Hand-over note, customer visit: die-casting and injection-moulding plant

The customer wants a floor-mounted six-axis industrial robot arm to lift hot parts out of the machines, turn, and set them down anywhere around it.

**Work**
- Payload is 70 kg, gripper included, at 2200 mm reach (base axis to wrist centre). The load's centre can lie 150 mm ahead of the tool face and 100 mm to one side.
- It must turn a full circle on its base. Every axis needs at least 115°/s, and the three wrist axes at least 220°/s.
- Tool, wrist and forearm enter 900 mm deep through a gap 300 mm square. Because of the heat, nothing electrical may sit within 1 m of the tool face, measured along the arm.
- Release spray: IP54 overall, IP65 at the wrist.

**Fits**
- Existing grippers have six M10 screws on a 140 mm circle, a 10 mm pin on that circle midway between two screws, and a 40 mm centring boss. Their hoses need fixing points along the arm.
- Everything that doesn't turn, connectors included, must stand on a plinth 700 mm square. The plant's hoist limits the robot to 650 kg.
- Our standard cabinet drives it: six 200 V servo drives, with 24 V and 5 V supplies.

**Safety**
- It must hold its load when power fails, and know its position when power returns.
- The three main axes need mechanical end stops that catch a full-speed overrun.

**Business**
- We expect 300 a year. Works cost should stay below €17,000, bought units included.
- We build robots and machine our own parts. Our machining centre can't take a piece longer than a metre; the gantry can, but only with light cuts. Gear flanks are ground outside.

# The design

## What the load asks of each joint

The load weighs 70 × 9.81 = 687 N. The tool face lies 225 mm beyond the wrist centre, so the load's centre is √(375² + 100²) = 388 mm from the wrist's bending axis.

I number the axes J1 to J6 from the floor. Links of 180, 912 and √(1095² + 175²) = 1109 mm give 2201 mm of reach. A lower arm of 910 mm would leave it 1 mm short. Stretched level, the payload alone puts 687 × (0.912 + 1.109 + 0.388) = 1655 N·m on J2. The arm's own weight brings that to about 3800 N·m, an estimate until the castings are weighed.

| Axis | Holding load, N·m | Rated / peak, N·m | Speed | Motor speed |
|---|---|---|---|---|
| J1 | none on a level floor | 1960 / 4900 | 172°/s | 3940 of 4000 rpm |
| J2 | about 3800 | 3724 / 9310 | 129°/s | 3980 of 4000 |
| J3 | about 1500 | 1600 / 4000 | 186°/s | 4000 of 4000 |
| J4 | 267, plus the wrist's own weight | 390 / 1163 | 245°/s | 4150 of 5000 |
| J5 | 267, plus the wrist's own weight | 354 / 1029 | 245°/s | 4015 of 5000 |
| J6 | 687 × 0.1 = 69 | 232 / 612 | 355°/s | 4080 of 5000 |

The ratings are the lower of what the motor gives through its gearing and what the reducer bears. J2 decides much of what follows: every kilogram beyond it counts.

## Where the weight and the motors go

| Question | Chosen | Rejected | Why it loses |
|---|---|---|---|
| Carrying the arm | J2 drive alone | Spring balancer | It would relieve J2, but adds a bought unit and two pivots. The cost aim rules it out |
| Wrist motors | Three behind the elbow | J5 and J6 motors at the wrist | They break the 1 m rule, and 13 kg moved 1.11 m outward adds 142 N·m at J2 |
| J1 drive | Hollow reducer, motor 160 mm off axis | Motor on the axis | It fills the centre, where the cables must pass |
| J1 end stop | Sliding dog | Fixed block | A 46 mm lug and a 28 mm block at 255 mm radius cost 74/255 rad, or 17° of the circle |
| Elbow and forward | Aluminium castings | Iron | About 2.6 times the weight for the same shape, on a J2 with nothing to spare |

J2 and J3 have their motors on the axis, each plugged straight into a solid cycloidal reducer of 185:1 and 129:1.

## Getting three drives through a slim forearm

The forearm is a tube 122 mm outside and 106 mm inside. J4 turns all of it. J5 is driven by a 42 mm tube inside it, and J6 by a 22 × 16 mm tube inside that.

The J6 shaft must not whirl. Its bearings are 608 mm apart: (π/2) × 5170 m/s × 0.0068 m / 0.608² = 149 Hz, or about 9000 rpm, against 4080 rpm at work.

Two spur pairs of 42 and 70 teeth, module 2, feed J4 and J5. Their wheels lie one behind the other on the forearm's axis, so one pinion design serves both, turned end for end. In the wrist, mitre gears turn the drives onto the J5 axis. Three spur gears carry J6 forward under a flat side cover, and a last mitre pair feeds its reducer.

The forearm hangs on one crossed-roller bearing in the J4 reducer. The payload gives 687 × 1.36 = 934 N·m there, and forearm and wrist add about 450 (estimate). The bearing allows 2450. The same moment stresses the tube to 1.38 × 10⁶ × 61 / (4.68 × 10⁶) = 18 MPa.

The lower arm is a cored box with 8 mm walls, 154 × 212 mm at mid-length. J2's full peak of 9310 N·m gives about 31 MPa there, with the rounded corners counted.

## Stops that fold

Each main axis ends on cups of soft steel, which bear the drive's peak torque and fold in an overrun. At J1, 4900 / 0.234 = 21 kN meets a cup wall that yields at π × 27 × 3 × 235 = 60 kN. A lug on the turret pushes the dog 45 mm along a way in the base before a cup meets the way's end, about 2° past the half turn. Two rails hold the dog down.

## Pieces, materials and processes at 300 a year

This volume doesn't pay for dies, so the links are sand castings, and the shapes are drawn for cores and machining stock.

| Pieces | Material | Process and what it asks |
|---|---|---|
| Base, turret, lower arm | Ductile iron | Sand-cast, 3 mm stock on machined faces. The lower arm is 1208 mm long: seats cut lightly on the gantry, holes drilled in a jig |
| Elbow housing, forearm, wrist body, swing housing, far cheek | Aluminium A356 | Sand-cast, milled |
| Motor plate, J3 adapter, J4 ring, bearing retainer | Aluminium 6061-T6 | Milled from plate or turned |
| Spur gears | 16MnCr5 | Turned, hobbed, case-hardened; bore ground to locate them for the outside flank grinding |
| Shaft ends, pinion shafts, tool flange, stop dog | 42CrMo4 | Turned or milled from quenched and tempered stock |
| Long shaft tubes | S355 | Drawn tube, ends bored, stubs welded in |
| Hoods, elbow cover, guard, turret bracket | S355 sheet | Laser-cut, folded, coated |
| Stop cups | S235 | Turned |

The main bought parts are the six servo motors with brakes and absolute encoders (two of 5 kW, one of 3.5 kW, three alike of 1.5 kW), six reducers, mitre gears, bearings, seals and connectors.

## Cables for a full circle

Five connectors sit on the base's rear plate. Twelve motor cables and an earth lead rise through a sleeve of 74 mm bore, clamped below and above, so that J1 only twists them, by 180° each way over 0.9 m. How long they last is to be tested. Two conduit loops, 1100 and 1300 mm long, cross J2 and J3; the ends of travel need 1010 and 1180 mm. No cable passes J4, J5 or J6.

The customer's gripper hoses run outside, on two threaded pads on the lower arm and two on the forearm. A battery board in the base keeps the encoders' turn counts.

## Building and servicing it

1. Lay the stop dog in the base and screw on its rails. Lower the turret, with the J1 reducer under it, and bolt it from below.
2. Fit the cable sleeve, J1 motor, J2 reducer and J2 motor, then the lower arm.
3. Build the elbow on a bench, hang it on the arm and add the forearm. Slide in both shafts from the rear and close them with the motor plate.
4. Guide the finished wrist in on its pilot before the J5 and J6 motors are on, so that both shafts turn freely to find their splines.
5. Fit covers, connector plate and battery lid.

The wrist comes off by sixteen screws. Folded cups are renewed with one screw each; at J1 the dog must first come out from under its rails. J1 to J4 are greased on the motor's side and let old grease out beyond the output.

## Verdict on the brief

| Target | Verdict |
|---|---|
| 2200 mm reach | Met: 180 + 912 + 1109 = 2201 mm |
| 70 kg with offset centre | Joint torque met at J4 to J6: J5, the tightest, has 354 − 267 = 87 N·m left for the wrist's own weight, which would take 39 kg at the tool face. **J3 isn't shown**: about 1500 N·m of 1600 is too close for an estimate and has to be worked out from weighed parts. If it passes 1600, its duty cycle decides, as at J2, whether it needs a stronger reducer. **J2 is over its rating at full stretch**: about 3800 N·m against 3724. It can hold that, since the motor needs only 3800 / 185 = 20.5 of its 24 N·m and the reducer's rating counts wear in motion. Moves use its 9310 peak; the duty cycle is to be tested once the arm is weighed. If the mean load over a cycle passes the rating of reducer or motor, that unit must be a stronger one |
| Speeds | Met: slowest axis 129°/s, slowest wrist axis 245°/s |
| Full circle | Met: ±180° |
| 300 mm gap, 900 mm deep | Met with the wrist straight and square to the gap: it is 251 mm wide over its screw heads and about 200 mm high |
| Nothing electrical within 1 m | Met: the nearest is an earth screw about 1200 mm back |
| IP54, wrist IP65 | To be tested |
| Gripper face | Met: 6 × M10 on 140 mm, 10 H7 pin hole, 40 mm recess |
| Hose fixings | Met: four pads |
| 700 mm plinth | Met for the robot itself: 628 × 579 mm with connectors and screw heads, which leaves 72 mm for the cabinet's plugs. Whether these fit there with their cables must be checked on their drawing; if not, they need side entries |
| 650 kg | About 577 kg without cables, estimated from volumes and catalogue weights; to be weighed |
| Standard cabinet | Met in voltage: six 200 V motors, 24 V brakes, 5 V encoders. The drives must also give 25 A rated and 75 A peak at J1 and J2, 18 and 54 A at J3, and 8 and 24 A at J4 to J6, which is to be compared with their data |
| Holds without power | Met: the J2 brake gives 42 × 185 = 7770 N·m against about 3800, and the other axes have more in hand |
| Position kept | Met by absolute encoders and battery |
| Stops catch an overrun | **Missed at J1 and J3**; all three to be tested. By estimate J1 relies on friction in its way as well, and **J3's cup needs the brake's help**. That J2's cup suffices alone isn't shown: the payload at full stretch brings ½ × 70 × (2.409 × 2.25)² = 1030 J of its 2900, and the shares of arm, rotor and gravity have yet to be added. If the total is more, J2 needs a stronger cup too. J1 and J3 must get cups that take the whole overrun with neither friction nor brake counted, where they now take 3.7 and 1.1 kJ. How hard and how far these fold has to be worked out. Longer cups need a longer way in the base and a new ear on the lower arm. Harder ones load the lugs, dog and ear more, and also the J4 bearing, which allows 4900 N·m at a stop. J3's cup already brakes the elbow with 40 kN × 0.164 m = 6560 N·m, and by estimate most of that passes through this bearing. The J1 and J2 cups brake harder still, so the bearing's load is to be worked out for all three. The model below doesn't have the new cups, and can't be released without them |
| €17,000 | Not costed, so still open: castings, machining and bought units have to be priced before release. Sand castings, three like wrist motors, a shared pinion and no balancer serve it |

I accept two more trade-offs. The conduit loops stand out behind the arm. Turning J4 or J5 also turns the shafts behind them, which the controller must make up for.

design.py (build123d, millimetres) builds the pieces and their assembly, and ends with product, the parts list, where each made piece names the folder of its shop programs. Its other words: bodies: what moves as one, the first standing still; joins: how the copies of a body hold; joints: a tree, each at 0 in the pose drawn; stops: copies that meet at the end of a range; couples: gears, screws, belts and cables; followers: pushed along until they touch; cables: drawn only; order: each copy with the way it comes from, and how far; show: about six seconds of the product at work; stands: false if it is held, hung or bolted down; mounted: what a wall, door or bench holds; pushed: stays until it is moved on; yearly: how many are made in a year; spec: the ratings, loads, sizes and flows of such a product; drives: what moves each axis; tools: tool points with their payload. Part 1 of 5:

FILE: design.py
"""Six-axis industrial robot, 70 kg at 2200 mm reach: cast links, six cycloidal reducers, three wrist motors behind the elbow."""

import math
from functools import cache
from itertools import groupby
from typing import NamedTuple

from build123d import *


# ---------------------------------------------------------------- axes
SHOULDER_OFFSET = 180  # J1 to J2
SHOULDER_HEIGHT = 530
ARM_LENGTH = 912  # J2 to J3
ELBOW_OFFSET = 175  # J3 to the forearm's axis
FOREARM_LENGTH = 1095  # J3 to the wrist centre
WRIST_LENGTH = 225  # wrist centre to the tool face
FOREARM_ROLL = -4
J1_RANGE, J2_RANGE, J3_RANGE = (-180, 180), (-90, 135), (-185, 80)
OVERRUN = 2  # degrees from the end of a range to its mechanical stop

STOCK = 3  # left on the faces and bores of a casting that are machined
CAST_FILLET = 6
CHAMFER = 0.5  # lead-in on every seat and turned edge
PLAY = 0.05  # a side, between the running parts of a bought unit, and round the pilot of the wrist
SLIP = 0.02  # comes off a shaft or spigot that slides into its H7 seat
SEAT_PLAY = 0.1  # added to a large seat that is only milled or turned. Those that centre the J2 and J3 motors on their reducers have none, and are ground to H7
DRIVEN = 0.02  # comes off the reamed hole of a dowel
SLOT_RUN = 2  # a dowel's slot is so much longer than the pin is thick
TIGHT = 0.012  # added to a shaft on which a bearing is pressed
SEAL_GRIP = 0.04  # a lip seal's case is larger than its bore
TRACK_RELIEF = 0.1  # comes off a seal's track, so that a bearing passes over it
END_PLAY = 0.5  # at each end of what floats on a spline
CORD_LEAD, CORD_LEAD_ANGLE = 3, 20  # the taper by which a bore squeezes the O-ring of a spigot
ZERO_PIN_D = 6  # for mastering

FLIP = Rot(180, 0, 0)
SIDEWAYS = Location(Plane.YZ)
J1 = Location()
J2 = Pos(0, -SHOULDER_OFFSET, SHOULDER_HEIGHT) * SIDEWAYS  # z along the axis, toward the lower arm
J3 = Pos(0, 0, ARM_LENGTH) * J2
J4 = Pos(0, -SHOULDER_OFFSET, SHOULDER_HEIGHT + ARM_LENGTH + ELBOW_OFFSET) * Location(Plane.XZ)  # z forward from J3, y up
ARM = Pos(0, -SHOULDER_OFFSET, SHOULDER_HEIGHT)
FORE = J4 * Rot(0, 0, FOREARM_ROLL)
WRIST = FORE * Pos(0, 0, FOREARM_LENGTH)  # z toward the tool, x toward the side cover
J5 = WRIST * SIDEWAYS  # z toward the side cover, y toward the tool

# ---------------------------------------------------------------- base
FOOT_HALF, FOOT_CORNER, FOOT_TOP, FOOT_RELIEF, FOOT_PAD = 283, 39, 36, 8, 105
FLOOR_HOLES, FLOOR_HOLE_D = [(205, 240), (245, 195)], 22
EYE_AT = (250, 245)
BASE_TOP, BASE_UNDERSIDE = 162, 132
BASE_CONE = [(0, 30), (274, 30), (274, 38), (203, 142, 8), (198, 146), (197, BASE_TOP + STOCK), (0, BASE_TOP + STOCK)]
BASE_ROOM = [(0, -10), (256, -10), (254, 38, 20), (188, 136, 14), (138, 136), (134, BASE_UNDERSIDE - STOCK), (40, BASE_UNDERSIDE - STOCK), (40, 180), (0, 180)]
BOX_TOP, BOX_REAR, BOX_CLEAR_R = 205, 305, 218
BOX_PLAN = [(140, 150), (140, 282, 88), (232, 286, 4), (232, BOX_REAR, 4)]
BOX_ROOM = [(124, 150), (124, 250, 40), (160, 291, 6)]
SOCKET_ROOM, SOCKET_ROOM_FROM, SOCKET_ROOM_TO = [(110, 196, 8), (126, 204, 8), (136, 240, 30), (164, 290, 4)], 50, 128
BASE_PAD_X, BASE_PAD_Z = 214, 146  # under the turret's gauge pad
DOG_Y, DOG_FLOOR, DOG_TRAVEL, DOG_PLAY, DOG_PAD_FRONT = 255, 168, 45, 0.2, 206  # the J1 stop slides in a way in the top of the box
DOG_L, DOG_W, DOG_H, DOG_FOOT_W, DOG_BODY_H, DOG_HEAD_L, DOG_CUP_Z = 56, 42, 62, 62, 40, 28, 22
DOG_TAPER = 15  # degrees by which each flank of its head falls away from J1, so that the turret's lug bears near its root
RAIL_Z, RAIL_L, RAIL_W, RAIL_T, RAIL_Y, RAIL_SCREW_Y = 189, 170, 28, 12.7, 36, 41  # the two rails that hold its foot down until a cup is folded up
RAIL_SCREW_PITCH, RAIL_SCREW_COUNT = 30, 6  # in each rail
PLATE_W, PLATE_H, PLATE_Z, PLATE_WINDOW = 346, 162, 104, (302, 98, 12)  # connector plate
CELL_BOX_Y, CELL_BOX_W, CELL_BOX_TOP, CELL_BOX_WALL = -65, 94, 170, 12
LID_H, LID_Z = 126, 104  # battery lid
SOCKET_PITCH, SOCKET_COUNT = 65, 5  # J1, J2, J3, wrist, signals
SOCKET_CUT = (82, 35)  # panel cut-out of a size 16B heavy-duty connector
SOCKET_FIXING = (103, 32)  # its screws
SOCKET_FLANGE, SOCKET_BACK = (113, 43, 4), 24
LEVER_W, LEVER_T, LEVER_PIVOT, LEVER_REACH = 57, 4.5, 27, 64  # its two locking levers, swung open
BOARD_W, BOARD_H, BOARD_T, BOARD_FIXING, STANDOFF_L, STANDOFF_D, STANDOFF_THREAD = 64, 96, 1.6, (54, 86), 12, 4.2, 6
BOARD_PLUG, BOARD_HOLE_D = (0, -36), 3.2
CELL_X, CELL_PLUS_Y, HOLDER_PEGS, HOLDER_PEG_D = 11, -14, [(-6, 2.75), (6, 49.23)], 2.64  # two AA cell holders
BOTTOM_PLAN = [(112, -273, 60), (273, -112, 60), (273, 112, 60), (175, 210, 14), (175, 304, 12)]  # bottom plate
BUNDLE_R, ARM_BUNDLE_R, POWER_D, WRIST_POWER_D, ENCODER_D, EARTH_D = 26, 12.5, 13, 9, 7, 5  # the harness in the sleeve and in the lower arm
SLEEVE_LAY, ARM_LAY = 270, 165  # the angle at which the first cable of each starts
CLAMP_T, RUBBER_GRIP, CABLE_GRIP = 14, 0.6, 0.4  # its rubber inserts, how much larger they are than their seats, and how much smaller their ways are than the cables
CLAMP_Y, CLAMP_CEILING, CLAMP_HALF, CLAMP_L, CLAMP_BORE, CLAMP_PITCH, CLAMP_SQUEEZE = 165, 128, 46, 30, 74, 94, 2  # its clamp in the base
GLAND_FLANGE, GLAND_T, GLAND_PITCH, GLAND_D, GLAND_BEND, GLAND_SOCKET = (84, 66, 28), 8, 70, 50, 50, 22  # the fittings at the ends of its two loops
ARM_GLAND_AIMS, ELBOW_GLAND_AIM = (20, 15), 45  # those on the arm are turned up it, away from the turret, and the last toward the far side, away from the arm
CONDUIT_D, CONDUIT_BORE, COLLAR_D, COLLAR_T = 42.5, 36.5, 58, 4  # the loops' conduit NW36, and the collar of the grommet under each fitting
SLEEVE_D, SLEEVE_BORE, SLEEVE_FLANGE_D, SLEEVE_FLANGE_T, SLEEVE_TOP = 85, 74, 124, 8, 314
LID_SEAT_D, LID_SEAT_Z, LID_NECK_D, LID_SQUEEZE = 90, 324, 72, 2  # the insert that closes the turret over the sleeve

# ---------------------------------------------------------------- turret, J1 and J2
J1_CARRIER_FACE, J1_CARRIER_D, J1_FLANGE_Z, J1_FLANGE_T, J1_FLANGE_D, J1_SPIGOT_D = 157, 280, 243, 28, 370, 300
J1_MODULE, J1_WHEEL_TEETH, J1_PINION_TEETH, J1_REDUCER_RATIO = 2.5, 102, 26, 35
J1_WHEEL_Z, J1_WHEEL_FACE, J1_WHEEL_WEB, J1_WHEEL_BORE = 270, 25, 14, 100
J1_MOTOR_ANGLE, J1_MOTOR_Z = 145, 335
J1_CENTRES = J1_MODULE * (J1_WHEEL_TEETH + J1_PINION_TEETH) / 2
TURRET_R, TURRET_TOP, TURRET_SEAL_Z = 195, 297, 299
TURRET_PLATE = [(0, J1_FLANGE_Z - STOCK), (TURRET_R, J1_FLANGE_Z - STOCK), (TURRET_R - 1, TURRET_TOP, 10), (162, TURRET_TOP, 10), (146, 312, 12), (72, 312, 5), (68, J1_MOTOR_Z), (0, J1_MOTOR_Z)]
TURRET_ROOM = [(0, 230), (147, 230), (146, 272, 10), (135, TURRET_SEAL_Z, 6), (46, TURRET_SEAL_Z), (46, SLEEVE_TOP + 4, 2), (38, SLEEVE_TOP + 4), (38, LID_SEAT_Z),
               (LID_SEAT_D / 2, LID_SEAT_Z), (LID_SEAT_D / 2, 340), (0, 340)]
BARREL_R, BARREL_ROOM_R, BARREL_FACE, BARREL_ROOM_X, BARREL_WEB_X = 170, 152, 96, 48, 9
BARREL_BOSS_X = 20  # behind the J2 motor's screws
BARREL_SLANT = [(-18, 720), (-18, 590, 80), (-100, 450, 60), (-112, 340), (-200, 340), (-200, 720)]
J2_MOTOR_FACE, J2_FLANGE_X, J2_FLANGE_T, J2_FLANGE_D, J2_SPIGOT_D, J2_OUTPUT_X, J2_OUTPUT_D, J2_RATIO = -13, 81, 15, 295, 254, 199, 236, 185
GAUGE_PAD_X, GAUGE_PAD_Z = 203, 272
STRIKER_TOP, STRIKER_BOTTOM, STRIKER_HALF, STRIKER_FROM, STRIKER_KNEE, STRIKER_TO, STRIKER_TIP = 237, 212, 23, 188, 250, 280, 10  # the cast lug that meets the J1 dog
J2_STOP_X, J2_STOP_ROW = 144, 125  # the J2 cups meet the lower arm's flanks this far along the arm
CLEAT_AT, CLEAT_SIZE, CLEAT_PITCH = (8, 128, 380), (44, 20, 20), 26  # holds the J1 motor's cables down, out of the J2 loop's way
BRACKET_X, BRACKET_Y, BRACKET_Z, BRACKET_RISE, BRACKET_SHELF, BRACKET_R = 36, -2, 514, 36, 88, 7  # the harness's bracket on the barrel's back
HOOD_HALF, HOOD_FLAT_HALF, HOOD_SLOPE, HOOD_FOOT = 100, 66, 25, 20
J1_HOOD_HEIGHT, J1_HOOD_BACK, J1_HOOD_LENGTH = 265, 104, 186
J2_HOOD_TOP, J2_HOOD_SKIRT, J2_HOOD_TUCK, J2_HOOD_LENGTH = 124, 58, 46, 240
SHEET, SHEET_R = 1.9, 2  # covers: thickness, inside radius
THICK_SHEET, PLATE_T = 3.04, 4.76
FOAM_T, GASKET_T, RUBBER_T, SIDE_GASKET_T = 2, 1.4, 1.5, 1.25  # gaskets of foam and of solid rubber, each as cut and as squeezed

# ---------------------------------------------------------------- lower arm and J3
ARM_HUB_R, ARM_HEAD_R, ARM_COLLAR_R, ARM_COLLAR_X, ARM_WALL = 160, 125, 137, 224, 8
# height above J2, inner face, outer face, half width, radius of the outer and of the inner edges
ARM_ROWS = [(-160, 113, 240, 0, 6, 3), (0, 113, 280, 160, 12, 3), (90, 113, 303, 149, 16, 3), (150, 121, 318, 139, 22, 6), (240, 153, 338, 126, 30, 14), (350, 186, 355, 114, 34, 18),
            (470, 211, 365, 106, 35, 18), (600, 228, 369, 103, 35, 18), (700, 235, 368, 104, 32, 16), (790, 238, 360, 110, 20, 10), (912, 240, 336, 125, 7, 4), (1037, 240, 305, 0, 5, 3)]
ARM_ROOM_FROM, ARM_ROOM_TO = 92, 820
J2_RECESS_R, J2_FLOOR_X, J2_POCKET_R = 138, 224, 150
J3_RECESS_R, J3_FLOOR_X, J3_POCKET_R = 113, 280, 122
ARM_PADS = [(270, 360), (702, 384)]  # height above J2, face
ARM_PAD_W, ARM_PAD_H, ARM_PAD_PITCH = 116, 36, 62
ARM_PORTS = [(330, 162), (540, 208)]  # cable ports on the inner face: height above J2, face
PORT_D, PORT_BEHIND, PORT_PAD = 50, 42, (88, 70, 30)
ARM_STOP_BOSS = [(100, 80), (170, 80), (170, 215), (135, 215), (112, 160, 20)]  # where each flank is solid down to the hub, behind its J2 cup
J3_STOP_R, J3_STOP_X, J3_STOP_ANGLE, J3_LUG_HALF, J3_EAR_T = 164, 222, 230, 26, 22  # a lug on the elbow meets two cups on an ear behind the arm's collar
J3_LUG = [(98, 168), (146, 168, 10), (179, 206, 6), (179, 234, 3), (143, 234, 2), (143, 217), (98, 217)]
J3_MOTOR_FACE, J3_REAR_X, J3_FLANGE_X, J3_FLANGE_T, J3_FLANGE_D, J3_SPIGOT_D, J3_OUTPUT_X, J3_OUTPUT_D, J3_RATIO = 118, 154, 218, 12, 238, 176, 258, 176, 129
ADAPTER_SIDE, ADAPTER_T = 178, 22

# ---------------------------------------------------------------- elbow and J4
ELBOW_FRONT, ELBOW_WALL, ELBOW_REAR, ELBOW_HALF, ELBOW_TOP = 108, 18, 38, 168, 113
WRIST_MODULE, WRIST_WHEEL_TEETH, WRIST_PINION_TEETH, WRIST_WHEEL_FACE = 2, 70, 42, 16
WRIST_CENTRES = WRIST_MODULE * (WRIST_WHEEL_TEETH + WRIST_PINION_TEETH) / 2
MOTOR_PLATE_Z, J5_WHEEL_Z, J4_WHEEL_Z, J4_WHEEL_WEB, J4_WHEEL_BORE = 20, 42, 62, 10, 54
WRIST_PINION_LENGTH = 38
PINION_ROOM = [(0, 30), (48, 30), (48, 82, 8), (20, 82, 3), (17, 85, 2), (10, 85, 2), (9, 91, 3), (0, 91)]  # its recess clears the end washer and screw
GEAR_CASE = [(85, -85, 14), (116, -56, 14), (ELBOW_HALF, -56, 10), (ELBOW_HALF, 56, 10), (116, 56, 14), (85, 85, 14)]
J4_REAR_Z, J4_FLANGE_T, J4_FLANGE_D, J4_SPIGOT_D, J4_OUTPUT_Z, J4_OUTPUT_D, J4_RATIO = 80, 8, 244, 152, 138, 170, 61
J4_NOSE_D, J4_NOSE_Z = 212, 131  # the reducer's case round its crossed-roller bearing, which alone carries the forearm
RING_D, RING_STEP_D, RING_STEP_Z, RING_FRONT, RING_BORE = 278, 248, 124, 134, 188
COVER_REAR, COVER_FRONT, COVER_SHORT_FRONT, COVER_BOTTOM, COVER_CORNER, COVER_NEAR_EDGE, COVER_NEAR_FRONT = -142, 56, 14, -315, 26, 12, -36
COVER_PORT = (124, -92)  # where the harness enters from below, through a bracket on the casting: across, along the forearm
COVER_PLUGS, COVER_PLUG_D = [(-120, -112), (-11, -99)], 20  # in its top
GUARD_LEFT, GUARD_RIGHT, GUARD_TOP, GUARD_BOTTOM = -88, 58, -143, -338
GUARD_WINDOW = [(-62, -294, 5), (-8, -294, 3), (-8, -326, 3), (2, -326, 3), (2, -244, 4), (26, -244, 5), (26, -226, 5), (-62, -226, 5)]

# ---------------------------------------------------------------- forearm
TUBE_R, TUBE_BORE_R = 61, 53
FOREARM_FLANGE_Z, FOREARM_FLANGE_R = 156, 92
FOREARM_PLAY = 0.2  # on the J4 output, so that the dowel beside this pilot always finds its hole
WRIST_FLANGE_R, WRIST_REAR, WRIST_FLANGE_T = 93, -200, 20
FOREARM_END = FOREARM_LENGTH + WRIST_REAR
FOREARM_PADS, FOREARM_PAD_W, FOREARM_PAD_L, FOREARM_PAD_TOP = (268, 662), 40, 52, 73
J5_TUBE_D, J5_TUBE_BORE, J5_SPIGOT_D, J5_STUB_BORE, J5_SEAT_D, J5_WAY_D = 42, 34, 35, 30, 40, 48
J5_SHAFT_FROM, J5_TUBE_FROM, J5_TUBE_TO, J5_SHAFT_TO, SPIGOT_L = 30, 190, 735, 844, 20  # a turned stub is welded into each end of the tube
BULKHEAD_FROM, BULKHEAD_TO, TUBE_BEARING_Z = 803, 823, 809  # the front bearing locates the J5 tube
TUBE_FLOAT = 1  # room behind its rear bearing, which slides in the motor plate
J6_SHAFT_D, J6_SHAFT_BORE, J6_SPIGOT_BORE, J6_SHAFT_FROM, J6_SHAFT_TO = 22, 16, 17, 76, 813
J6_BEARING_IN, J6_STUB_L = 68, 82  # from each end to a bearing's shoulder, and to the weld
J5_COUPLING_D, J6_COUPLING_D, J6_COUPLING_KEYED = 50, 30, 29

# ---------------------------------------------------------------- wrist
NECK_ROWS = [(-184, 71, 70), (-162, 66, 62), (-140, 63, 56), (-100, 58, 55), (-60, 56, 55), (-20, 55, 54)]  # place, half width, half height
WRIST_HUB_R, WRIST_HUB_X, TRUNNION_D, TRUNNION_X = 63, 58, 60, 80
J5_HEAD_X, J5_FLANGE_X, J5_FLANGE_T, J5_FLANGE_D, J5_RING_R, J5_RING_X, J5_OUTPUT_X, J5_OUTPUT_D, J5_RATIO = -12, -54, 16, 160, 92, -62, -112, 110, 59
SLEEVE_NOSE, SLEEVE_TAIL, SLEEVE_BEARINGS = 33, 250, (53, 176)  # J5 pinion sleeve, back from the wrist centre
RETAINER_D, RETAINER_T, RETAINER_PILOT = 112, 10, 24  # its skirt guides the wrist before the splines meet
THROAT_D, THROAT_FROM, MITRE_ROOM_D, MITRE_ROOM_X = 77, 42, 47, (12, 30)  # machined round the mitre gears
TRACK_D, KEEPER_CIRCLE_D = 65, 88  # the track of the cheek seal, and the screws that keep the cheek bearing
CROSS_BEARINGS, CROSS_CLIP_X = (40, 61), 73
TRANSFER_MODULE, TRANSFER_TEETH, IDLER_TEETH, TRANSFER_X, TRANSFER_FACE, TRANSFER_HUB = 2, 22, 36, 82, 12, 6
IDLER_Y = TRANSFER_MODULE * (TRANSFER_TEETH + IDLER_TEETH) / 2
IDLER_PIN_D, IDLER_PIN_DEPTH, IDLER_PIN_TIGHT = 12, 13, 0.04
CHEEK_INNER, CHEEK_FLOOR, CHEEK_FACE = 61, 80, 102
CHEEK_PLAN = [(38, -94, 48), (77, -40, 50), (77, 42, 80), (64, 150, 8)]
CHEEK_ROOM = [(30, -76, 34), (57, -32, 30), (57, 42, 40), (42, 112, 10), (30, 143, 10)]
SIDE_COVER_SCREWS = [(0, -85), *((s * x, y) for s in (1, -1) for x, y in ((67, -35), (67, 35), (55, 131)))]
FAR_JOINT_X, FAR_OUTER_X, FAR_R, FAR_ROOM_R, FAR_NOSE = -66, -128, 98, 84, (66, 130)
BRIDGE_TIP, BRIDGE_FOOT = (12, 87), (62, 130)  # the slopes of the swing housing that clear the neck
J6_FLANGE_Z, J6_FLANGE_T, J6_FLANGE_D, J6_SPIGOT_D, J6_RING_R, J6_OUTPUT_Z, J6_OUTPUT_D, J6_RATIO = 158, 16, 145, 116, 75, 207, 100, 69
TOOL_D, TOOL_T, TOOL_CIRCLE_D, TOOL_PILOT_D, TOOL_PILOT_DEPTH = 172, 25, 140, 40, 8  # tool face in the manner of ISO 9409-1: 6 x M10, pin hole 10 H7
NOSE_ROWS = [(131, 62), (145, 79), (148, 79)]  # where the swing housing widens to the J6 ring: place, radius
GAUGE_Y = 60


class Motor(NamedTuple):
    """A servo motor's catalogue sizes. The mounting face is z = 0 and the shaft points up."""
    side: float
    flange: float
    spigot: float
    circle: float
    screw: int
    shaft: float
    length: float
    kg: float


class Mitre(NamedTuple):
    """A mitre gear's catalogue sizes, from the apex."""
    module: float
    teeth: int
    face: float
    front: float
    back: float
    hub: float
    set_screw: int


class Spline(NamedTuple):
    """An involute spline: its tip and the bore of its hub, its length, and the neck behind it in which the hob runs out."""
    teeth: int
    tip: float
    bore: float
    length: float
    neck_d: float
    neck: float

    @property
    def reach(self):
        return self.length + self.neck


class Cup(NamedTuple):
    """A stop of soft steel, screwed on by its floor. It bears the drive's peak torque without yielding; an overrun folds up two thirds of its wall at an even force, and it is then renewed."""
    d: float
    wall: float
    length: float


CUP_FLOOR, CUP_SCREW = 6, (8, 20)
CUPS = {"J1": Cup(30, 3, 74), "J2": Cup(44, 4, 36), "J3": Cup(26, 2, 46)}  # they fold at about 80, 150 and 40 kN, and take 3.7, 2.9 and 1.1 kJ
SPLINE_MODULE, SPLINE_PLAY = 0.8, 0.04  # the hub's gaps are wider by so many modules; sizes after DIN 5480, with 20 degree flanks
J5_SPLINE, J6_SPLINE = Spline(47, 39, 36.2, 14, 35.2, 9), Spline(21, 18.2, 15.5, 14, 14.4, 9)
MAIN_MOTOR = Motor(176, 18, 114.3, 200, 12, 35, 225, 24)
ELBOW_MOTOR = Motor(176, 18, 114.3, 200, 12, 35, 195, 18)
WRIST_MOTOR = Motor(110, 12, 95, 130, 8, 19, 155, 6.5)
MOTOR_SHAFT_L, MOTOR_SPIGOT_L, MOTOR_SHOULDER = 55, 5, 6
J5_MITRE = Mitre(2.5, 28, 12, 28, 52, 52, 6)
J6_MITRE = Mitre(2, 20, 8, 15, 32, 28, 4)
J6_MITRE_BORE, J5_CROWN_BORE, J5_PINION_BORE = 15, 19, J5_SEAT_D - 0.01
SHIM_T, SHIM_D = 1, {J6_MITRE_BORE: 22, J5_CROWN_BORE: 26, J5_SEAT_D: 50}  # DIN 988, chosen behind each mitre gear to set its backlash

SCREW_HEAD = {3: 5.5, 4: 7, 5: 8.5, 6: 10, 8: 13, 10: 16, 12: 18, 16: 24}  # ISO 4762
HEX_KEY = {3: 2.5, 4: 3, 5: 4, 6: 5, 8: 6, 10: 8, 12: 10, 16: 14}
PITCH = {3: 0.5, 4: 0.7, 5: 0.8, 6: 1, 8: 1.25, 10: 1.5, 12: 1.75, 16: 2}
TAP_DRILL = {3: 2.5, 4: 3.3, 5: 4.2, 6: 5, 8: 6.8, 10: 8.5, 12: 10.2, 16: 14}
CLEARANCE = {3: 3.4, 4: 4.5, 5: 5.5, 6: 6.6, 8: 9, 10: 11, 12: 13.5, 16: 17.5}
WASHERS = {6: (6.4, 11, 1.6), 8: (8.4, 15, 1.6), 10: (10.5, 18, 1.6)}  # ISO 7092, hardened: bore, outside, thickness
KEYS = {15: (5, 5, 3), 19: (6, 6, 3.5), 35: (10, 8, 5), 40: (8, 5, 2.5)}  # DIN 6885, by shaft: width, height, depth of the seat; the thin J5 tube takes a smaller, low key
BEARINGS = {"6005": (25, 47, 12), "6208": (40, 80, 18), "6804": (20, 32, 7), "6808": (40, 52, 7), "6812": (60, 78, 10), "6901": (12, 24, 6)}
SEALS = {"J1 sleeve seal": (SLEEVE_D, 110, 12), "Forearm seal": (J5_TUBE_D, 55, 7), "Wrist seal": (J5_SEAT_D, 62, 8), "Pinion seal": (20, 32, 7), "J5 cheek seal": (TRACK_D, 75, 7)}
CLIPS = {47: (49.5, 1.85, 1.75, 3.75), 52: (53.5, 1.6, 1.5, 2.3)}  # DIN 472, and a snap ring SB without lugs, by bore: the groove's diameter and width, thickness, radial width
CORD, CORD_DEPTH, CORD_WIDTH = 3, 2.4, 4  # O-rings and their grooves
THIN_CORD = 2


# ================================================================ sketches and features
def up(z):
    return Pos(0, 0, z)


def turn(angle):
    return Rot(0, 0, angle)


def polar(r, angle):
    return r * math.cos(math.radians(angle)), r * math.sin(math.radians(angle))


def radial(r, angle, z):
    """A place on a cylinder; its z points outward."""
    return turn(angle) * Pos(r, 0, z) * SIDEWAYS


def bolt_circle(d, count, first=0):
    return [polar(d / 2, first + k * 360 / count) for k in range(count)]


def bolt_groups(d, spread, first):
    """Three like groups of screws, as they stand between the crankshafts of a cycloidal reducer."""
    return [polar(d / 2, first + 120 * k + a) for k in range(3) for a in spread]


def corners(x, y):
    return [(x, y), (-x, y), (-x, -y), (x, -y)]


def mirrored(half):
    """An outline from its +x half, given from the bottom up."""
    return [*half, *((-p[0], *p[1:]) for p in reversed(half))]


def oblong(x0, x1, y0, y1, r=0):
    return [(x0, y0, r), (x1, y0, r), (x1, y1, r), (x0, y1, r)]


def centred(w, h, r=0):
    return oblong(-w / 2, w / 2, -h / 2, h / 2, r)


def clipped_square(side, cut, r=0):
    a, b = side / 2, side / 2 - cut
    return mirrored([(b, -a, r), (a, -b, r), (a, b, r), (b, a, r)])


def outline(points):
    """A wire through (x, y) corners; a third number rounds that corner."""
    spots, stations = [Vector(p[0], p[1]) for p in points], []
    for k, p in enumerate(points):
        here, r = spots[k], p[2] if len(p) > 2 else 0
        a, b = (spots[k - 1] - here).normalized(), (spots[(k + 1) % len(spots)] - here).normalized()
        half = math.radians(a.get_angle(b)) / 2
        leg = r / math.tan(half) if r else 0
        stations.append((here + a * leg, here + (a + b).normalized() * (r / math.sin(half) - r) if r else None, here + b * leg))
    edges = []
    for (start, middle, end), following in zip(stations, stations[1:] + stations[:1]):
        if middle is not None:
            edges.append(Edge.make_three_point_arc(start, middle, end))
        if (following[0] - end).length > 1e-6:
            edges.append(Edge.make_line(end, following[0]))
    return Wire(edges)


def prism(points, z0, z1, place=Location()):
    return Solid.extrude(Face(outline(points)), (0, 0, z1 - z0)).moved(place * up(z0))


def spun(section, place=Location()):
    return Solid.revolve(Face(outline(section)).moved(Location(Plane.XZ)), 360, Axis.Z).moved(place)


def slab(points, z0, z1, place=Location(), mode=Mode.ADD):
    """Extrudes an outline from z0 to z1 of that place."""
    extrude(Face(outline(points)).moved(place * up(z0)), z1 - z0, dir=Plane(place).z_dir, mode=mode)


def block(points, z0, z1, edge, place=Location()):
    """Adds a cast pad whose top edge is rounded."""
    pad = prism(points, z0, z1)
    add(pad.fillet(edge, pad.faces().sort_by(Axis.Z)[-1].edges()).moved(place))


def blend(part, r=CAST_FILLET):
    """Fillets the corner round the boss that was added last."""
    fillet(part.edges(Select.NEW), r)


def disc(d, z0, z1, place=Location(), mode=Mode.ADD):
    extrude(Face(Wire.make_circle(d / 2)).moved(place * up(z0)), z1 - z0, dir=Plane(place).z_dir, mode=mode)


def spin(section, place=Location(), mode=Mode.ADD):
    """Revolves an (r, z) section about z of that place."""
    revolve(Face(outline(section)).moved(place * Location(Plane.XZ)), Axis(place.position, Plane(place).z_dir), mode=mode)


def stepped(outside, inside=None, chamfer=CHAMFER):
    """The section of a turned piece. outside, inside: z, diameter, z, diameter, ... z from the bottom up. Outer corners are chamfered, a low step over its whole height."""
    def contour(steps):
        return [(steps[k] / 2, steps[k + side]) for k in range(1, len(steps), 2) for side in (-1, 1)]

    points, section = contour(outside) + contour(inside or (outside[0], 0, outside[-1]))[::-1], []
    for before, here, after in zip(points[-1:] + points, points, points[1:] + points[:1]):
        a, b = Vector(before) - Vector(here), Vector(after) - Vector(here)
        step = abs(a.X + b.X)
        c = step if step < 1.15 * chamfer else min(chamfer, 0.4 * a.length, 0.4 * b.length)
        if here[0] and c and b.cross(a).Z > 0:
            section += [tuple(Vector(here) + way.normalized() * c)[:2] for way in (a, b)]
        else:
            section.append(here)
    return [p for p, following in zip(section, section[1:] + section[:1]) if math.dist(p, following) > 1e-6]


class Holes(NamedTuple):
    """Drilled holes. z of the face points out of the metal; a tapped hole is drawn at its major diameter."""
    name: str
    face: Location
    at: list
    d: float
    depth: float
    kind: str = "through"  # or blind, flat (a counterbore or spot face), reamed
    thread: float = 0
    point: float = 140

    def solids(self):
        r = (TAP_DRILL[self.d] if self.thread else self.d) / 2
        wall = [(self.d / 2, 0), (self.d / 2, -self.depth)]
        if 0 < self.thread < self.depth:
            wall = [(self.d / 2, 0), (self.d / 2, -self.thread), (r, -self.thread), (r, -self.depth)]
        point = r / math.tan(math.radians(self.point / 2)) if self.kind in ("blind", "reamed") else 0
        hole = spun([(0, 0), *wall, (0, -self.depth - point)])
        return [hole.moved(self.face * Pos(x, y)) for x, y in self.at]


class Seat(NamedTuple):
    """A round face or bore, milled from its floor up, between the diameters core and d. fit: "bore" or "spigot" has a lead-in and is finished to size;
    "lead-in" only chamfers the other end of such a bore, and a "way" is bored without one. ground: the wheel finishes it. corded: its lead-in is the taper for an O-ring."""
    name: str
    face: Location
    d: float
    height: float
    core: float = 0
    fit: str = ""
    ground: bool = False
    corded: bool = False

    def solids(self):
        r, c, h = self.d / 2, self.core / 2, self.height
        lead, flare = (CORD_LEAD, CORD_LEAD * math.tan(math.radians(CORD_LEAD_ANGLE))) if self.corded else (CHAMFER, CHAMFER)
        outer = [(r, h - lead), (r + flare, h)] if self.fit in ("bore", "lead-in") else [(r, h)]
        inner = [(c - CHAMFER, h), (c, h - CHAMFER)] if self.fit == "spigot" else [(c, h)]
        return [spun([(c, 0), (r, 0), *outer, *inner], self.face)]


class Flat(NamedTuple):
    """A face or pocket, milled from its floor up, inside an outline."""
    name: str
    face: Location
    points: list
    height: float

    def solids(self):
        return [prism(self.points, 0, self.height, self.face)]


class Shoulder(NamedTuple):
    """An open step, milled from the side. Its wall runs along x of the face, and the metal on its +y side is cut away."""
    name: str
    face: Location
    length: float
    width: float
    height: float

    def solids(self):
        return [prism(oblong(-self.length / 2, self.length / 2, 0, self.width), 0, self.height, self.face)]


class Slot(NamedTuple):
    """A short slot along x of its floor, finished to a sliding fit on a dowel."""
    name: str
    face: Location
    width: float
    height: float

    @property
    def points(self):
        return centred(round(self.width) + SLOT_RUN, self.width, self.width / 2)

    def solids(self):
        return [prism(self.points, 0, self.height, self.face)]


class Groove(NamedTuple):
    """A ring cut with a disc cutter, from the diameter start to the diameter d."""
    name: str
    face: Location
    start: float
    d: float
    height: float

    def solids(self):
        return [spun(oblong(min(self.start, self.d) / 2, max(self.start, self.d) / 2, 0, self.height), self.face)]


class Screws(NamedTuple):
    """A set of socket cap screws. face: where the tapped piece begins, z toward the heads; grip: what lies between it and the heads, or their washers."""
    face: Location
    at: list
    size: int
    length: float
    grip: float
    washed: bool = False

    @property
    def head(self):
        return self.grip + (WASHERS[self.size][2] if self.washed else 0)

    def tapped(self, through=0):
        name = f"M{self.size} threads"
        if through:
            return Holes(name, self.face, self.at, self.size, through, "through", through)
        thread = math.ceil(self.length - self.head + 1.5 * PITCH[self.size])
        return Holes(name, self.face, self.at, self.size, math.ceil(thread + 2 * PITCH[self.size]), "blind", thread)

    def clear(self, above=0, from_behind=False):
        name, depth = f"clearance holes for M{self.size}", self.grip + above
        if from_behind:
            return Holes(name, self.face * FLIP, [(x, -y) for x, y in self.at], CLEARANCE[self.size], depth)
        return Holes(name, self.face * up(depth), self.at, CLEARANCE[self.size], depth)

    def sunk(self, depth):
        return Holes(f"seats for M{self.size} heads", self.face * up(self.grip + depth), self.at, (WASHERS[self.size][1] if self.washed else SCREW_HEAD[self.size]) + 2, depth, "flat")

    def places(self):
        return [self.face * Pos(x, y, self.head) for x, y in self.at]


class Dowels(NamedTuple):
    """Dowel pins, half in each piece. z of the face points out of the piece in which they are pressed."""
    face: Location
    at: list
    d: float
    length: float

    def holes(self, other_side=False, through=0):
        face, at = (self.face * FLIP, [(x, -y) for x, y in self.at]) if other_side else (self.face, self.at)
        return Holes("dowel holes", face, at, self.d if other_side else self.d - DRIVEN, through or self.length / 2 + 1, "reamed")

    def clocking(self):
        """In the other piece the first of two pins, or else a pilot, centres it. The last pin only clocks it, in a slot that points at that centre."""
        (x, y), first, depth = self.at[-1], self.at[:-1], self.length / 2 + 1
        x0, y0 = first[0] if first else (0, 0)
        slot = Slot("dowel slot", self.face * Pos(x, y, depth) * turn(math.degrees(math.atan2(y - y0, x - x0))) * FLIP, self.d + SLIP, depth)
        return [self._replace(at=first).holes(True), slot] if first else [slot]

    def places(self):
        return [self.face * Pos(x, y, -self.length / 2) for x, y in self.at]


class FaceRing(NamedTuple):
    """An O-ring that a flange squeezes by a fifth, in a groove or in a recess round its spigot. z of the face points out of the metal."""
    face: Location
    bore: float
    cord: float = THIN_CORD
    grooved: bool = False

    @property
    def depth(self):
        return 0.8 * self.cord

    def seat(self):
        return Seat("O-ring seat", self.face * up(-self.depth), self.bore + 2.9 * self.cord, self.depth, self.bore * self.grooved)

    def pilot(self, name, length, core=0, play=0, ground=False):
        """The recess, and the bore below it for the spigot."""
        return [self.seat(), Seat(name, self.face * up(-length), self.bore + play, length - self.depth, core, "bore", ground)]


def within(own, *features):
    """The features, seen from a piece's own origin."""
    return [f._replace(face=own.inverse() * f.face) for f in features]


def machine(features):
    for _, alike in groupby(features, type):
        add([solid for feature in alike for solid in feature.solids()], mode=Mode.SUBTRACT)


def keyseat(shaft, z, length):
    """A closed seat for a parallel key on the +x side of a shaft, round z."""
    width, _, depth = KEYS[shaft]
    return Flat("keyseat", Pos(shaft / 2 - depth, 0, z) * SIDEWAYS, centred(width, length, width / 2), depth + 1)


def keyway_top(shaft):
    _, height, depth = KEYS[shaft]
    return shaft / 2 - depth + height + 0.3


def keyway(shaft, z0, z1):
    slab(oblong(0, keyway_top(shaft), -KEYS[shaft][0] / 2, KEYS[shaft][0] / 2), z0, z1, mode=Mode.SUBTRACT)


def set_screw_hole(size, hub, bore, z):
    """A tapped hole through a hub, a quarter turn from its keyway."""
    wall = (hub - bore) / 2 + 1.5
    return Holes(f"M{size} set screw", Pos(0, hub / 2, z) * Rot(-90, 0, 0), [(0, 0)], size, wall, "through", wall)


# After hardening, the spur gears go to a gear house, which grinds their flanks to ISO 1328 class 6. The routes end with the bore on which it locates them
BACKLASH, HOB_TIP = 0.06, 0.38  # in modules


def toothed(module, teeth, backlash=BACKLASH):
    """The outline of a 20 degree involute gear with a hobbed root; a tooth lies on +x."""
    angle, pitch = math.radians(20), module * teeth / 2
    base, tip, corner = pitch * math.cos(angle), pitch + 1.02 * module, HOB_TIP * module
    half = (math.pi / 2 - backlash) * module / 2
    sink = 1.25 * module - corner
    shift = half + sink * math.tan(angle) + corner / math.cos(angle)
    flank = []
    for k in (0, 0.75, 1):
        lean = (math.pi / 2 - angle) * k
        x, y = sink * math.tan(lean) + corner * math.sin(lean), pitch - sink - corner * math.cos(lean)
        flank.append((math.hypot(x, y), (shift + sink * math.tan(lean)) / pitch - math.atan2(x, y)))
    start = flank[-1][0]
    for k in (0.45, 1):
        r = start + (tip - start) * k
        pressure = math.acos(base / r)
        flank.append((r, half / pitch + math.tan(angle) - angle - math.tan(pressure) + pressure))
    edges, step = [], 360 / teeth
    for k in range(teeth):
        rising = [polar(r, k * step - math.degrees(a)) for r, a in flank]
        falling = [polar(r, k * step + math.degrees(a)) for r, a in reversed(flank)]
        following = polar(flank[0][0], (k + 1) * step - math.degrees(flank[0][1]))
        points = [*rising, polar(tip, k * step), *falling]
        edges += [*(Edge.make_three_point_arc(*points[n:n + 3]) for n in range(0, 10, 2)), Edge.make_line(falling[-1], following)]
    return Wire(edges)


def hob(module, teeth, z0, z1):
    """Cuts the teeth into a blank."""
    gaps = Face(Wire.make_circle(module * (teeth + 6) / 2), [toothed(module, teeth)])
    extrude(gaps.moved(up(z0)), z1 - z0, dir=(0, 0, 1), mode=Mode.SUBTRACT)


def splined_end(spline, end):
    """The last steps of a shaft: the neck, and the blank for the teeth."""
    return end - spline.reach, spline.neck_d, end - spline.length, spline.tip, end


def hob_spline(spline, end):
    hob(SPLINE_MODULE, spline.teeth, end - spline.length, end)


def spline_broach(spline):
    return toothed(SPLINE_MODULE, spline.teeth, -SPLINE_PLAY)


def broach(spline, length):
    extrude(Face(spline_broach(spline)), length, dir=(0, 0, 1), mode=Mode.SUBTRACT)


def clip_groove(face, bore):
    return Groove("circlip groove", face, bore - 2, *CLIPS[bore][:2])


def zero_hole(place, depth=8):
    """Each link has one beside its neighbour's, and parallel to it at zero: only then do the two pins of the axis's gauge drop in."""
    return Holes("zero pin hole", place, [(0, 0)], ZERO_PIN_D, depth, "reamed", point=118)


def in_mesh(angle, teeth, direction, other_teeth):
    """The angle at which a gear meshes with one that stands at angle, when it lies in that direction from it."""
    return (direction + 180 + 180 / other_teeth + (direction - angle) * teeth / other_teeth) % (360 / other_teeth)


class Panel(NamedTuple):
    """A flat face of a sheet piece, anticlockwise. holes: (x, y, d); windows: outlines; folds: (from, to, angle, panel) along its edges.
    A folded panel has its origin at the edge's end, x back along the edge and y away from it; a positive angle folds toward +z."""
    points: list
    holes: list = ()
    windows: list = ()
    folds: list = ()


def edge_place(start, end):
    return Pos(*end) * turn(math.degrees(math.atan2(start[1] - end[1], start[0] - end[0])))


def fold(panel, t, r=SHEET_R, place=Location()):
    """Adds a sheet panel and all that is folded from it."""
    inner = [*(Wire.make_circle(d / 2).moved(Pos(x, y)) for x, y, d in panel.holes), *map(outline, panel.windows)]
    extrude(Face(outline(panel.points), inner).moved(place), t, dir=Plane(place).z_dir)
    for start, end, angle, flap in panel.folds:
        edge, centre = place * edge_place(start, end), t + r if angle > 0 else -r
        cut = Face(outline(oblong(0, math.dist(start, end), 0, t))).moved(edge * Location(Plane.XZ))
        revolve(cut, Axis((edge * up(centre)).position, Plane(edge).x_dir * math.copysign(1, angle)), abs(angle))
        fold(flap, t, r, edge * up(centre) * Rot(angle, 0, 0) * up(-centre))


def setback(angle, t=SHEET, r=SHEET_R):
    """From the outer corner of a fold to where its flat ends."""
    return (t + r) * math.tan(math.radians(angle) / 2)


# ================================================================ where the units stand
J1_MOTOR_AT = polar(J1_CENTRES, J1_MOTOR_ANGLE)
J1_PAD = Pos(*J1_MOTOR_AT, J1_MOTOR_Z)
J1_MOTOR = J1_PAD * turn(90) * FLIP
J1_ROTOR = J1_PAD * turn(in_mesh(0, J1_WHEEL_TEETH, J1_MOTOR_ANGLE, J1_PINION_TEETH)) * FLIP
J2_MOTOR = J2 * up(J2_MOTOR_FACE)
J3_MOTOR = J3 * up(J3_MOTOR_FACE) * turn(-90)
J4_MOTOR, J5_MOTOR, J6_MOTOR = (J4 * Pos(x, 0, MOTOR_PLATE_Z) for x in (WRIST_CENTRES, -WRIST_CENTRES, 0))
J4_ROTOR = J4_MOTOR * turn(in_mesh(FOREARM_ROLL, WRIST_WHEEL_TEETH, 0, WRIST_PINION_TEETH))
J5_ROTOR = J5_MOTOR * turn(in_mesh(FOREARM_ROLL, WRIST_WHEEL_TEETH, 180, WRIST_PINION_TEETH))
J6_ROTOR = FORE * up(MOTOR_PLATE_Z)
J1_PINION = J1_ROTOR * up(MOTOR_SHOULDER)
PINION_FROM = J5_WHEEL_Z - 1 - MOTOR_PLATE_Z  # each wrist pinion lies between a spacer and an end washer
PINION_TO, END_WASHER_T = PINION_FROM + WRIST_PINION_LENGTH, 3
J4_PINION, J5_PINION = J4_ROTOR * up(PINION_FROM), J5_ROTOR * up(PINION_TO) * FLIP
BACK = WRIST * FLIP  # z from the wrist centre toward the elbow
J5_CROWN = J5 * FLIP * turn(180 / J5_MITRE.teeth)
REAR_CROSS_ANGLE = 180 / J6_MITRE.teeth
IDLER_ANGLE = in_mesh(REAR_CROSS_ANGLE, TRANSFER_TEETH, 90, IDLER_TEETH)
FRONT_CROSS_ANGLE = in_mesh(IDLER_ANGLE, IDLER_TEETH, 90, TRANSFER_TEETH)
FRONT_AXIS, IDLER_AXIS = J5 * Pos(0, 2 * IDLER_Y), J5 * Pos(0, IDLER_Y)
REAR_CROSS, FRONT_CROSS = J5 * turn(REAR_CROSS_ANGLE), FRONT_AXIS * turn(FRONT_CROSS_ANGLE)
J6_INPUT = WRIST * up(2 * IDLER_Y) * turn(REAR_CROSS_ANGLE - FRONT_CROSS_ANGLE)
PLATE_FACE = Location(Plane((0, BOX_REAR + STOCK, PLATE_Z), (-1, 0, 0), (0, 1, 0)))
LID_FACE = Location(Plane((-FOOT_HALF - STOCK, CELL_BOX_Y, LID_Z), (0, -1, 0), (-1, 0, 0)))
SOCKET_X = [SOCKET_PITCH * (k - SOCKET_COUNT // 2) for k in range(SOCKET_COUNT)]
SOCKETS = [PLATE_FACE * Pos(x, 0, GASKET_T + PLATE_T) * turn(90) for x in SOCKET_X]
SOCKET_SCREWS = corners(SOCKET_FIXING[0] / 2, SOCKET_FIXING[1] / 2)
LID_OUTSIDE = LID_FACE * up(GASKET_T + THICK_SHEET) * FLIP
BOARD = LID_OUTSIDE * up(STANDOFF_L)
PORTS = [ARM * Pos(x, PORT_BEHIND, z) * SIDEWAYS * FLIP * turn(90 - aim) for (z, x), aim in zip(ARM_PORTS, ARM_GLAND_AIMS)]
GAUGE_FACE = WRIST * Pos(0, GAUGE_Y, 0) * Rot(-90, 0, 0)
CHEEK_BEARING = J5 * up(CHEEK_FLOOR - BEARINGS["6812"][2])
MARK_FACE = J5 * Pos(-84, 4, CHEEK_FACE)
COVER_SCREW_Z = COVER_FRONT - 9
COVER_CORNERS = [J4 * Pos(s * (ELBOW_HALF + 2 - COVER_CORNER / 2), ELBOW_TOP - COVER_CORNER / 2, COVER_SCREW_Z) * turn(-s * 45) * Rot(-90, 0, 0) for s in (1, -1)]
COVER_TOP_SCREW = -87
COVER_SIDE_SCREWS = (-44, 66)
COVER_PLUG_PLACES = [J4 * Pos(x, ELBOW_TOP + SHEET, z) * Rot(-90, 0, 0) for x, z in COVER_PLUGS]
BASE_CLAMP = Pos(0, CLAMP_Y, CLAMP_CEILING - CLAMP_HALF) * Location(Plane.XZ)
TURRET_BRACKET = Location(Plane((BRACKET_X, BRACKET_Y, BRACKET_Z), (-1, 0, 0), (0, 1, 0)))
ELBOW_BRACKET = J4 * Pos(COVER_PORT[0], COVER_BOTTOM - SHEET + PLATE_T, COVER_PORT[1]) * Rot(90, 0, 0)
GLANDS = [Pos(BRACKET_X, BRACKET_Y + BRACKET_R + PLATE_T + BRACKET_SHELF / 2, BRACKET_Z + BRACKET_RISE + BRACKET_R + PLATE_T), *PORTS,
          ELBOW_BRACKET * up(PLATE_T) * turn(-ELBOW_GLAND_AIM)]  # on the turret, twice on the lower arm, under the elbow; the last three bend toward their -y
GLAND_NAMES = ("Turret", "Low", "High", "Elbow")
DOG = Pos(0, DOG_Y, DOG_FLOOR)
RAILS = [Pos(0, DOG_Y, RAIL_Z) * turn(angle) for angle in (0, 180)]
CLEAT = Pos(*CLEAT_AT)
EARTH_BOSS = Pos(*polar(268, -44), 55)
ARM_EARTH_BOSS = ARM * Pos(196, PORT_BEHIND, 435) * SIDEWAYS * FLIP
GUARD_EARTH = J4 * Pos(-28, -314, ELBOW_FRONT)
FACE_RINGS = {
    "Motor O-ring": [FaceRing(face, MAIN_MOTOR.spigot) for face in (J1_PAD, J2_MOTOR * FLIP, J3_MOTOR * FLIP)],
    "Wrist motor O-ring": [FaceRing(motor * FLIP, WRIST_MOTOR.spigot) for motor in (J4_MOTOR, J5_MOTOR, J6_MOTOR)],
    "Sleeve O-ring": [FaceRing(up(BASE_UNDERSIDE) * FLIP, SLEEVE_D)], "J5 O-ring": [FaceRing(J5 * up(J5_FLANGE_X) * FLIP, 118, CORD, True)]}
BRIDGE_MIDDLE, BRIDGE_SLOPE = (Vector(BRIDGE_TIP) + Vector(BRIDGE_FOOT)) / 2, Vector(1, 0).get_angle(Vector(BRIDGE_FOOT) - Vector(BRIDGE_TIP))

J1_DRAIN_ANGLE, J1_DRAIN_R, J1_DRAIN_FACE, J1_DRAIN_Z, J4_OUTLET_R, J4_OUTLET_Z, OUTLET_AT, GREASE_WAY_D = 150, 132, 208, 149, 52, 147, (0, -40), 6
GREASE_PORTS = {  # flush plugs. J1 to J4 are filled on the motor's side and let out beyond the output, so that new grease passes through them: place, wall
    "Base": [(radial(J1_DRAIN_FACE, J1_DRAIN_ANGLE, J1_DRAIN_Z), J1_DRAIN_FACE - J1_DRAIN_R)],
    "Lower arm": [(J2 * Pos(*OUTLET_AT, J2_FLOOR_X), J2_FLOOR_X - J2_OUTPUT_X), (J3 * Pos(*OUTLET_AT, J3_FLOOR_X), J3_FLOOR_X - J3_OUTPUT_X)],
    "J3 adapter": [(J3 * radial(ADAPTER_SIDE / 2, 0, J3_MOTOR_FACE + ADAPTER_T / 2), 33)],
    "Wrist body": [(J5 * radial(WRIST_HUB_R, angle, 22), 16) for angle in (125, 180)],
    "Swing housing": [(J5 * Rot(0, side, 0) * Pos(BRIDGE_MIDDLE) * radial(0, BRIDGE_SLOPE - 90, 0), 24) for side in (0, 180)],
    "Forearm": [(FORE * radial(FOREARM_FLANGE_R, -90, J4_OUTLET_Z), FOREARM_FLANGE_R - J4_OUTLET_R)]}
GREASE_PLUG = (8, 8)
OUTLETS = {"J1": Pos(*polar(J1_DRAIN_R, J1_DRAIN_ANGLE), J1_CARRIER_FACE) * FLIP, "J2": J2 * Pos(*OUTLET_AT, J2_OUTPUT_X), "J3": J3 * Pos(*OUTLET_AT, J3_OUTPUT_X), "J4": FORE * Pos(0, -J4_OUTLET_R, J4_OUTPUT_Z)}
J3_ZERO, J4_ZERO, J5_ZERO, J6_ZERO, MARK_BOSS_R = 50, 90, 180, 258.75, 91  # the angles at which the pairs of holes lie; J6's is midway between two screws
ZERO_HOLES = {
    "Base": [Pos(BASE_PAD_X, 0, BASE_PAD_Z) * SIDEWAYS], "Turret": [Pos(GAUGE_PAD_X, 0, GAUGE_PAD_Z) * SIDEWAYS, J2 * radial(BARREL_R, 0, 86)],
    "Lower arm": [J2 * radial(ARM_HUB_R, 0, 212), J3 * radial(ARM_COLLAR_R, J3_ZERO, 234)], "Elbow housing": [J3 * radial(ARM_COLLAR_R, J3_ZERO, 210)],
    "J4 ring": [J4 * radial(RING_D / 2, J4_ZERO, (ELBOW_FRONT + RING_STEP_Z) / 2)], "Forearm": [FORE * radial(FOREARM_FLANGE_R, J4_ZERO, J4_OUTLET_Z)],
    "Wrist body": [J5 * radial(WRIST_HUB_R - 0.5, J5_ZERO, 44)], "Swing housing": [J5 * radial(MARK_BOSS_R, J5_ZERO, CHEEK_FACE - 7), WRIST * radial(J6_RING_R, J6_ZERO, J6_FLANGE_Z - 5)],
    "Tool flange": [WRIST * radial(TOOL_D / 2, J6_ZERO, WRIST_LENGTH - TOOL_T + 6)]}


def grease_ports(name, kind="through"):
    size, length = GREASE_PLUG
    return [Holes("grease port", place, [(0, 0)], size, wall, kind, length + 3, 118) for place, wall in GREASE_PORTS[name]]


def grease_way(face, depth, kind="blind"):
    return Holes("grease way", face, [(0, 0)], GREASE_WAY_D, depth, kind, point=118)


def zero_holes(name):
    return [zero_hole(place) for place in ZERO_HOLES[name]]


def bundle(stations, lay):
    """The places of a round bundle that passes these stations (body, point, direction) without a twist; z is its direction, and x toward its first cable."""
    across, before, places = Vector(polar(1, lay)), Vector(0, 0, 1), []
    for body, at, heading in stations:
        ahead = Vector(heading).normalized()
        across, before = across - (before + ahead) * across.dot(ahead) / (1 + before.dot(ahead)), ahead
        places.append((body, Location(Plane(at, across, ahead))))
    return places


def through_gland(body, k, inward):
    """The stations from a fitting's mouth to behind its grommet, or back."""
    bend = GLAND_BEND if k else 0
    outward = Vector(0, -1, 0) if bend else Vector(0, 0, 1)
    corner, plane = Vector(0, -bend, GLAND_T + bend), Plane(GLANDS[k])
    points = [(Vector(0, 0, -CLAMP_T), Vector(0, 0, 1)), (Vector(0, 0, GLAND_T), Vector(0, 0, 1)), *([(corner, outward)] if bend else []), (corner + outward * GLAND_SOCKET, outward)]
    stations = [(body, plane.from_local_coords(at), (plane.from_local_coords(heading) - plane.origin) * (-1 if inward else 1)) for at, heading in points]
    return stations[::-1] if inward else stations


def lying_in(places, seat):
    """An insert's place in its seat, turned as the cables lie there."""
    station = min((place for _, place in places), key=lambda place: (place.position - seat.position).length)
    return Location(Plane(seat.position, Plane(station).x_dir, Plane(seat).z_dir))


# The harness. It is clamped in the base, lies in a loop there and is clamped again on the turret, so that J1 twists 0.9 m of it.
# Its two loops stand behind the lower arm in conduit, J3's above J2's, in swivel fittings. They are 1100 and 1300 long; at bends of three diameters,
# J2's needs 1010 to reach over the barrel at 135 degrees, and J3's 1180 to pass round the elbow's cover at -185.
UP, FORWARD, BACKWARD, LEFT, RIGHT = (0, 0, 1), (0, -1, 0), (0, 1, 0), (-1, 0, 0), (1, 0, 0)
CLAMP_WAY = [("base", (BASE_CLAMP * up(side * (CLAMP_L / 2 + 3))).position, FORWARD) for side in (-1, 1)]
SLEEVE_WAY = [("base", (72, 58, 58), (1, -0.6, -0.2)), ("base", (156, -60, 48), FORWARD), ("base", (76, -160, 46), LEFT), ("base", (0, -80, 46), BACKWARD), ("base", (0, 0, 122), UP),
              ("turret", (0, 0, SLEEVE_TOP), UP), ("turret", (0, 0, J1_MOTOR_Z + 10), UP)]
J2_LOOP = [("turret", (-10, 100, 726), (-0.85, 0.9, 1)), ("turret", (-98, 212, 794), (-0.5, 1, 0.7)), ("turret", (-98, 306, 910), (0.45, 0.45, 1.05)),
           ("lower arm", (-8, 308, 1018), (1, -0.45, 0.7)), ("lower arm", (96, 214, 1050), (0.6, -1, -0.15)), ("lower arm", (126, 56, 968), (-0.15, -0.95, -0.75))]
ARM_WAY = [("lower arm", PORTS[0].position + (40, 0, 0), RIGHT), ("lower arm", PORTS[0].position + (152, -6, 108), (0.1, 0, 1)), ("lower arm", PORTS[1].position + (26, 0, 0), LEFT)]
J3_LOOP = [("lower arm", (162, 110, 1080), (0.05, 1, -0.25)), ("lower arm", (146, 280, 1016), (-0.35, 1, -0.45)), ("lower arm", (24, 400, 986), (-1, 0.35, 0.1)),
           ("elbow", (-132, 386, 1050), (-1.05, -0.75, 0.85)), ("elbow", (-176, 254, 1150), (0.3, -1, 0.6)), ("elbow", (-58, 86, 1224), (1, -1, 0.25))]
J2_CONDUIT = [through_gland("turret", 0, False)[-1], *J2_LOOP, through_gland("lower arm", 1, True)[0]]
J3_CONDUIT = [through_gland("lower arm", 2, False)[-1], *J3_LOOP, through_gland("elbow", 3, True)[0]]
J2_WAY, J3_WAY = through_gland("turret", 0, False) + J2_LOOP, J3_LOOP + through_gland("elbow", 3, True)
SLEEVE_BUNDLE = bundle(CLAMP_WAY + SLEEVE_WAY, SLEEVE_LAY)
ARM_BUNDLE = bundle(J2_WAY + through_gland("lower arm", 1, True) + ARM_WAY + through_gland("lower arm", 2, False) + J3_WAY, ARM_LAY)
GROMMETS = [lying_in(ARM_BUNDLE, gland) for gland in GLANDS]


def motor_screws(motor, place, length):
    return Screws(place * FLIP, bolt_circle(motor.circle, 4, 45), motor.screw, length, motor.flange)


def end_screw(rotor, size, length, washer_at):
    """Draws a pinion against the shoulder of a motor's shaft."""
    return Screws(rotor * up(MOTOR_SHAFT_L), [(0, 0)], size, length, washer_at + END_WASHER_T - MOTOR_SHAFT_L)


def plugs(face, at, size=8):
    """Screws that plug a grease port or a spare thread."""
    return Screws(face, at, size, 10, 0)


# Steel screws are of class 12.9. All go in with a thread locker that also seals, and flat joints that close a grease room without a ring are laid in flange sealant; neither is drawn
SCREWS = {
    "J1 carrier screw": Screws(up(J1_CARRIER_FACE) * FLIP, bolt_circle(230, 12, 15), 16, 50, J1_CARRIER_FACE - BASE_UNDERSIDE),
    "J1 case screw": Screws(up(J1_FLANGE_Z) * FLIP * turn(-J1_MOTOR_ANGLE), bolt_circle(344, 16, 11.25)[1:-1], 12, 45, J1_FLANGE_T),
    "J1 wheel screw": Screws(up(J1_WHEEL_Z), bolt_circle(115, 6), 8, 25, J1_WHEEL_WEB),
    "Sleeve screw": Screws(up(BASE_UNDERSIDE) * FLIP, bolt_circle(108, 4, 45), 6, 20, SLEEVE_FLANGE_T),
    "J1 motor screw": motor_screws(MAIN_MOTOR, J1_MOTOR, 35),
    "J1 pinion screw": end_screw(J1_ROTOR, 8, 20, MOTOR_SHAFT_L + 0.5),
    "J1 hood screw": Screws(J1_PAD, [(x, s * (HOOD_HALF + 12)) for x in (-75, -10) for s in (1, -1)], 5, 10, SHEET),
    "Rail screw": Screws(RAILS[0], [(RAIL_SCREW_PITCH * (k - (RAIL_SCREW_COUNT - 1) / 2), y) for y in (RAIL_SCREW_Y, -RAIL_SCREW_Y) for k in range(RAIL_SCREW_COUNT)], 8, 25, RAIL_T),
    "Cleat screw": Screws(CLEAT, [(0, 0)], 6, 30, CLEAT_SIZE[2]),
    "Clamp screw": Screws(Pos(0, CLAMP_Y, CLAMP_CEILING) * FLIP, [(-CLAMP_PITCH / 2, 0), (CLAMP_PITCH / 2, 0)], 8, 110, 2 * CLAMP_HALF),
    "Insert plate screw": Screws(up(J1_MOTOR_Z), [polar(57, angle) for angle in (15, 65, 115)], 6, 16, PLATE_T),
    "Turret bracket screw": Screws(TURRET_BRACKET, [(-26, 0), (26, 0)], 8, 16, PLATE_T),
    "Elbow bracket screw": Screws(ELBOW_BRACKET, [(43, 82), (43, 110)], 8, 20, PLATE_T),
    **{f"{name} gland screw": Screws(gland, [(-GLAND_PITCH / 2, 0), (GLAND_PITCH / 2, 0)], 5, 16, GLAND_T) for name, gland in zip(GLAND_NAMES, GLANDS)},
    "Base earth screw": Screws(EARTH_BOSS, [(0, 0)], 6, 10, 0),
    "Inner earth screw": Screws(up(BASE_UNDERSIDE) * FLIP, [(0, -85)], 6, 10, 0),
    "Arm earth screw": Screws(ARM_EARTH_BOSS, [(0, 0)], 6, 10, 0),
    "Lug plug": plugs(up(TURRET_TOP + 2), [(188, 76)]),
    "J1 grease plug": plugs(up(312), [polar(112, 70)]),
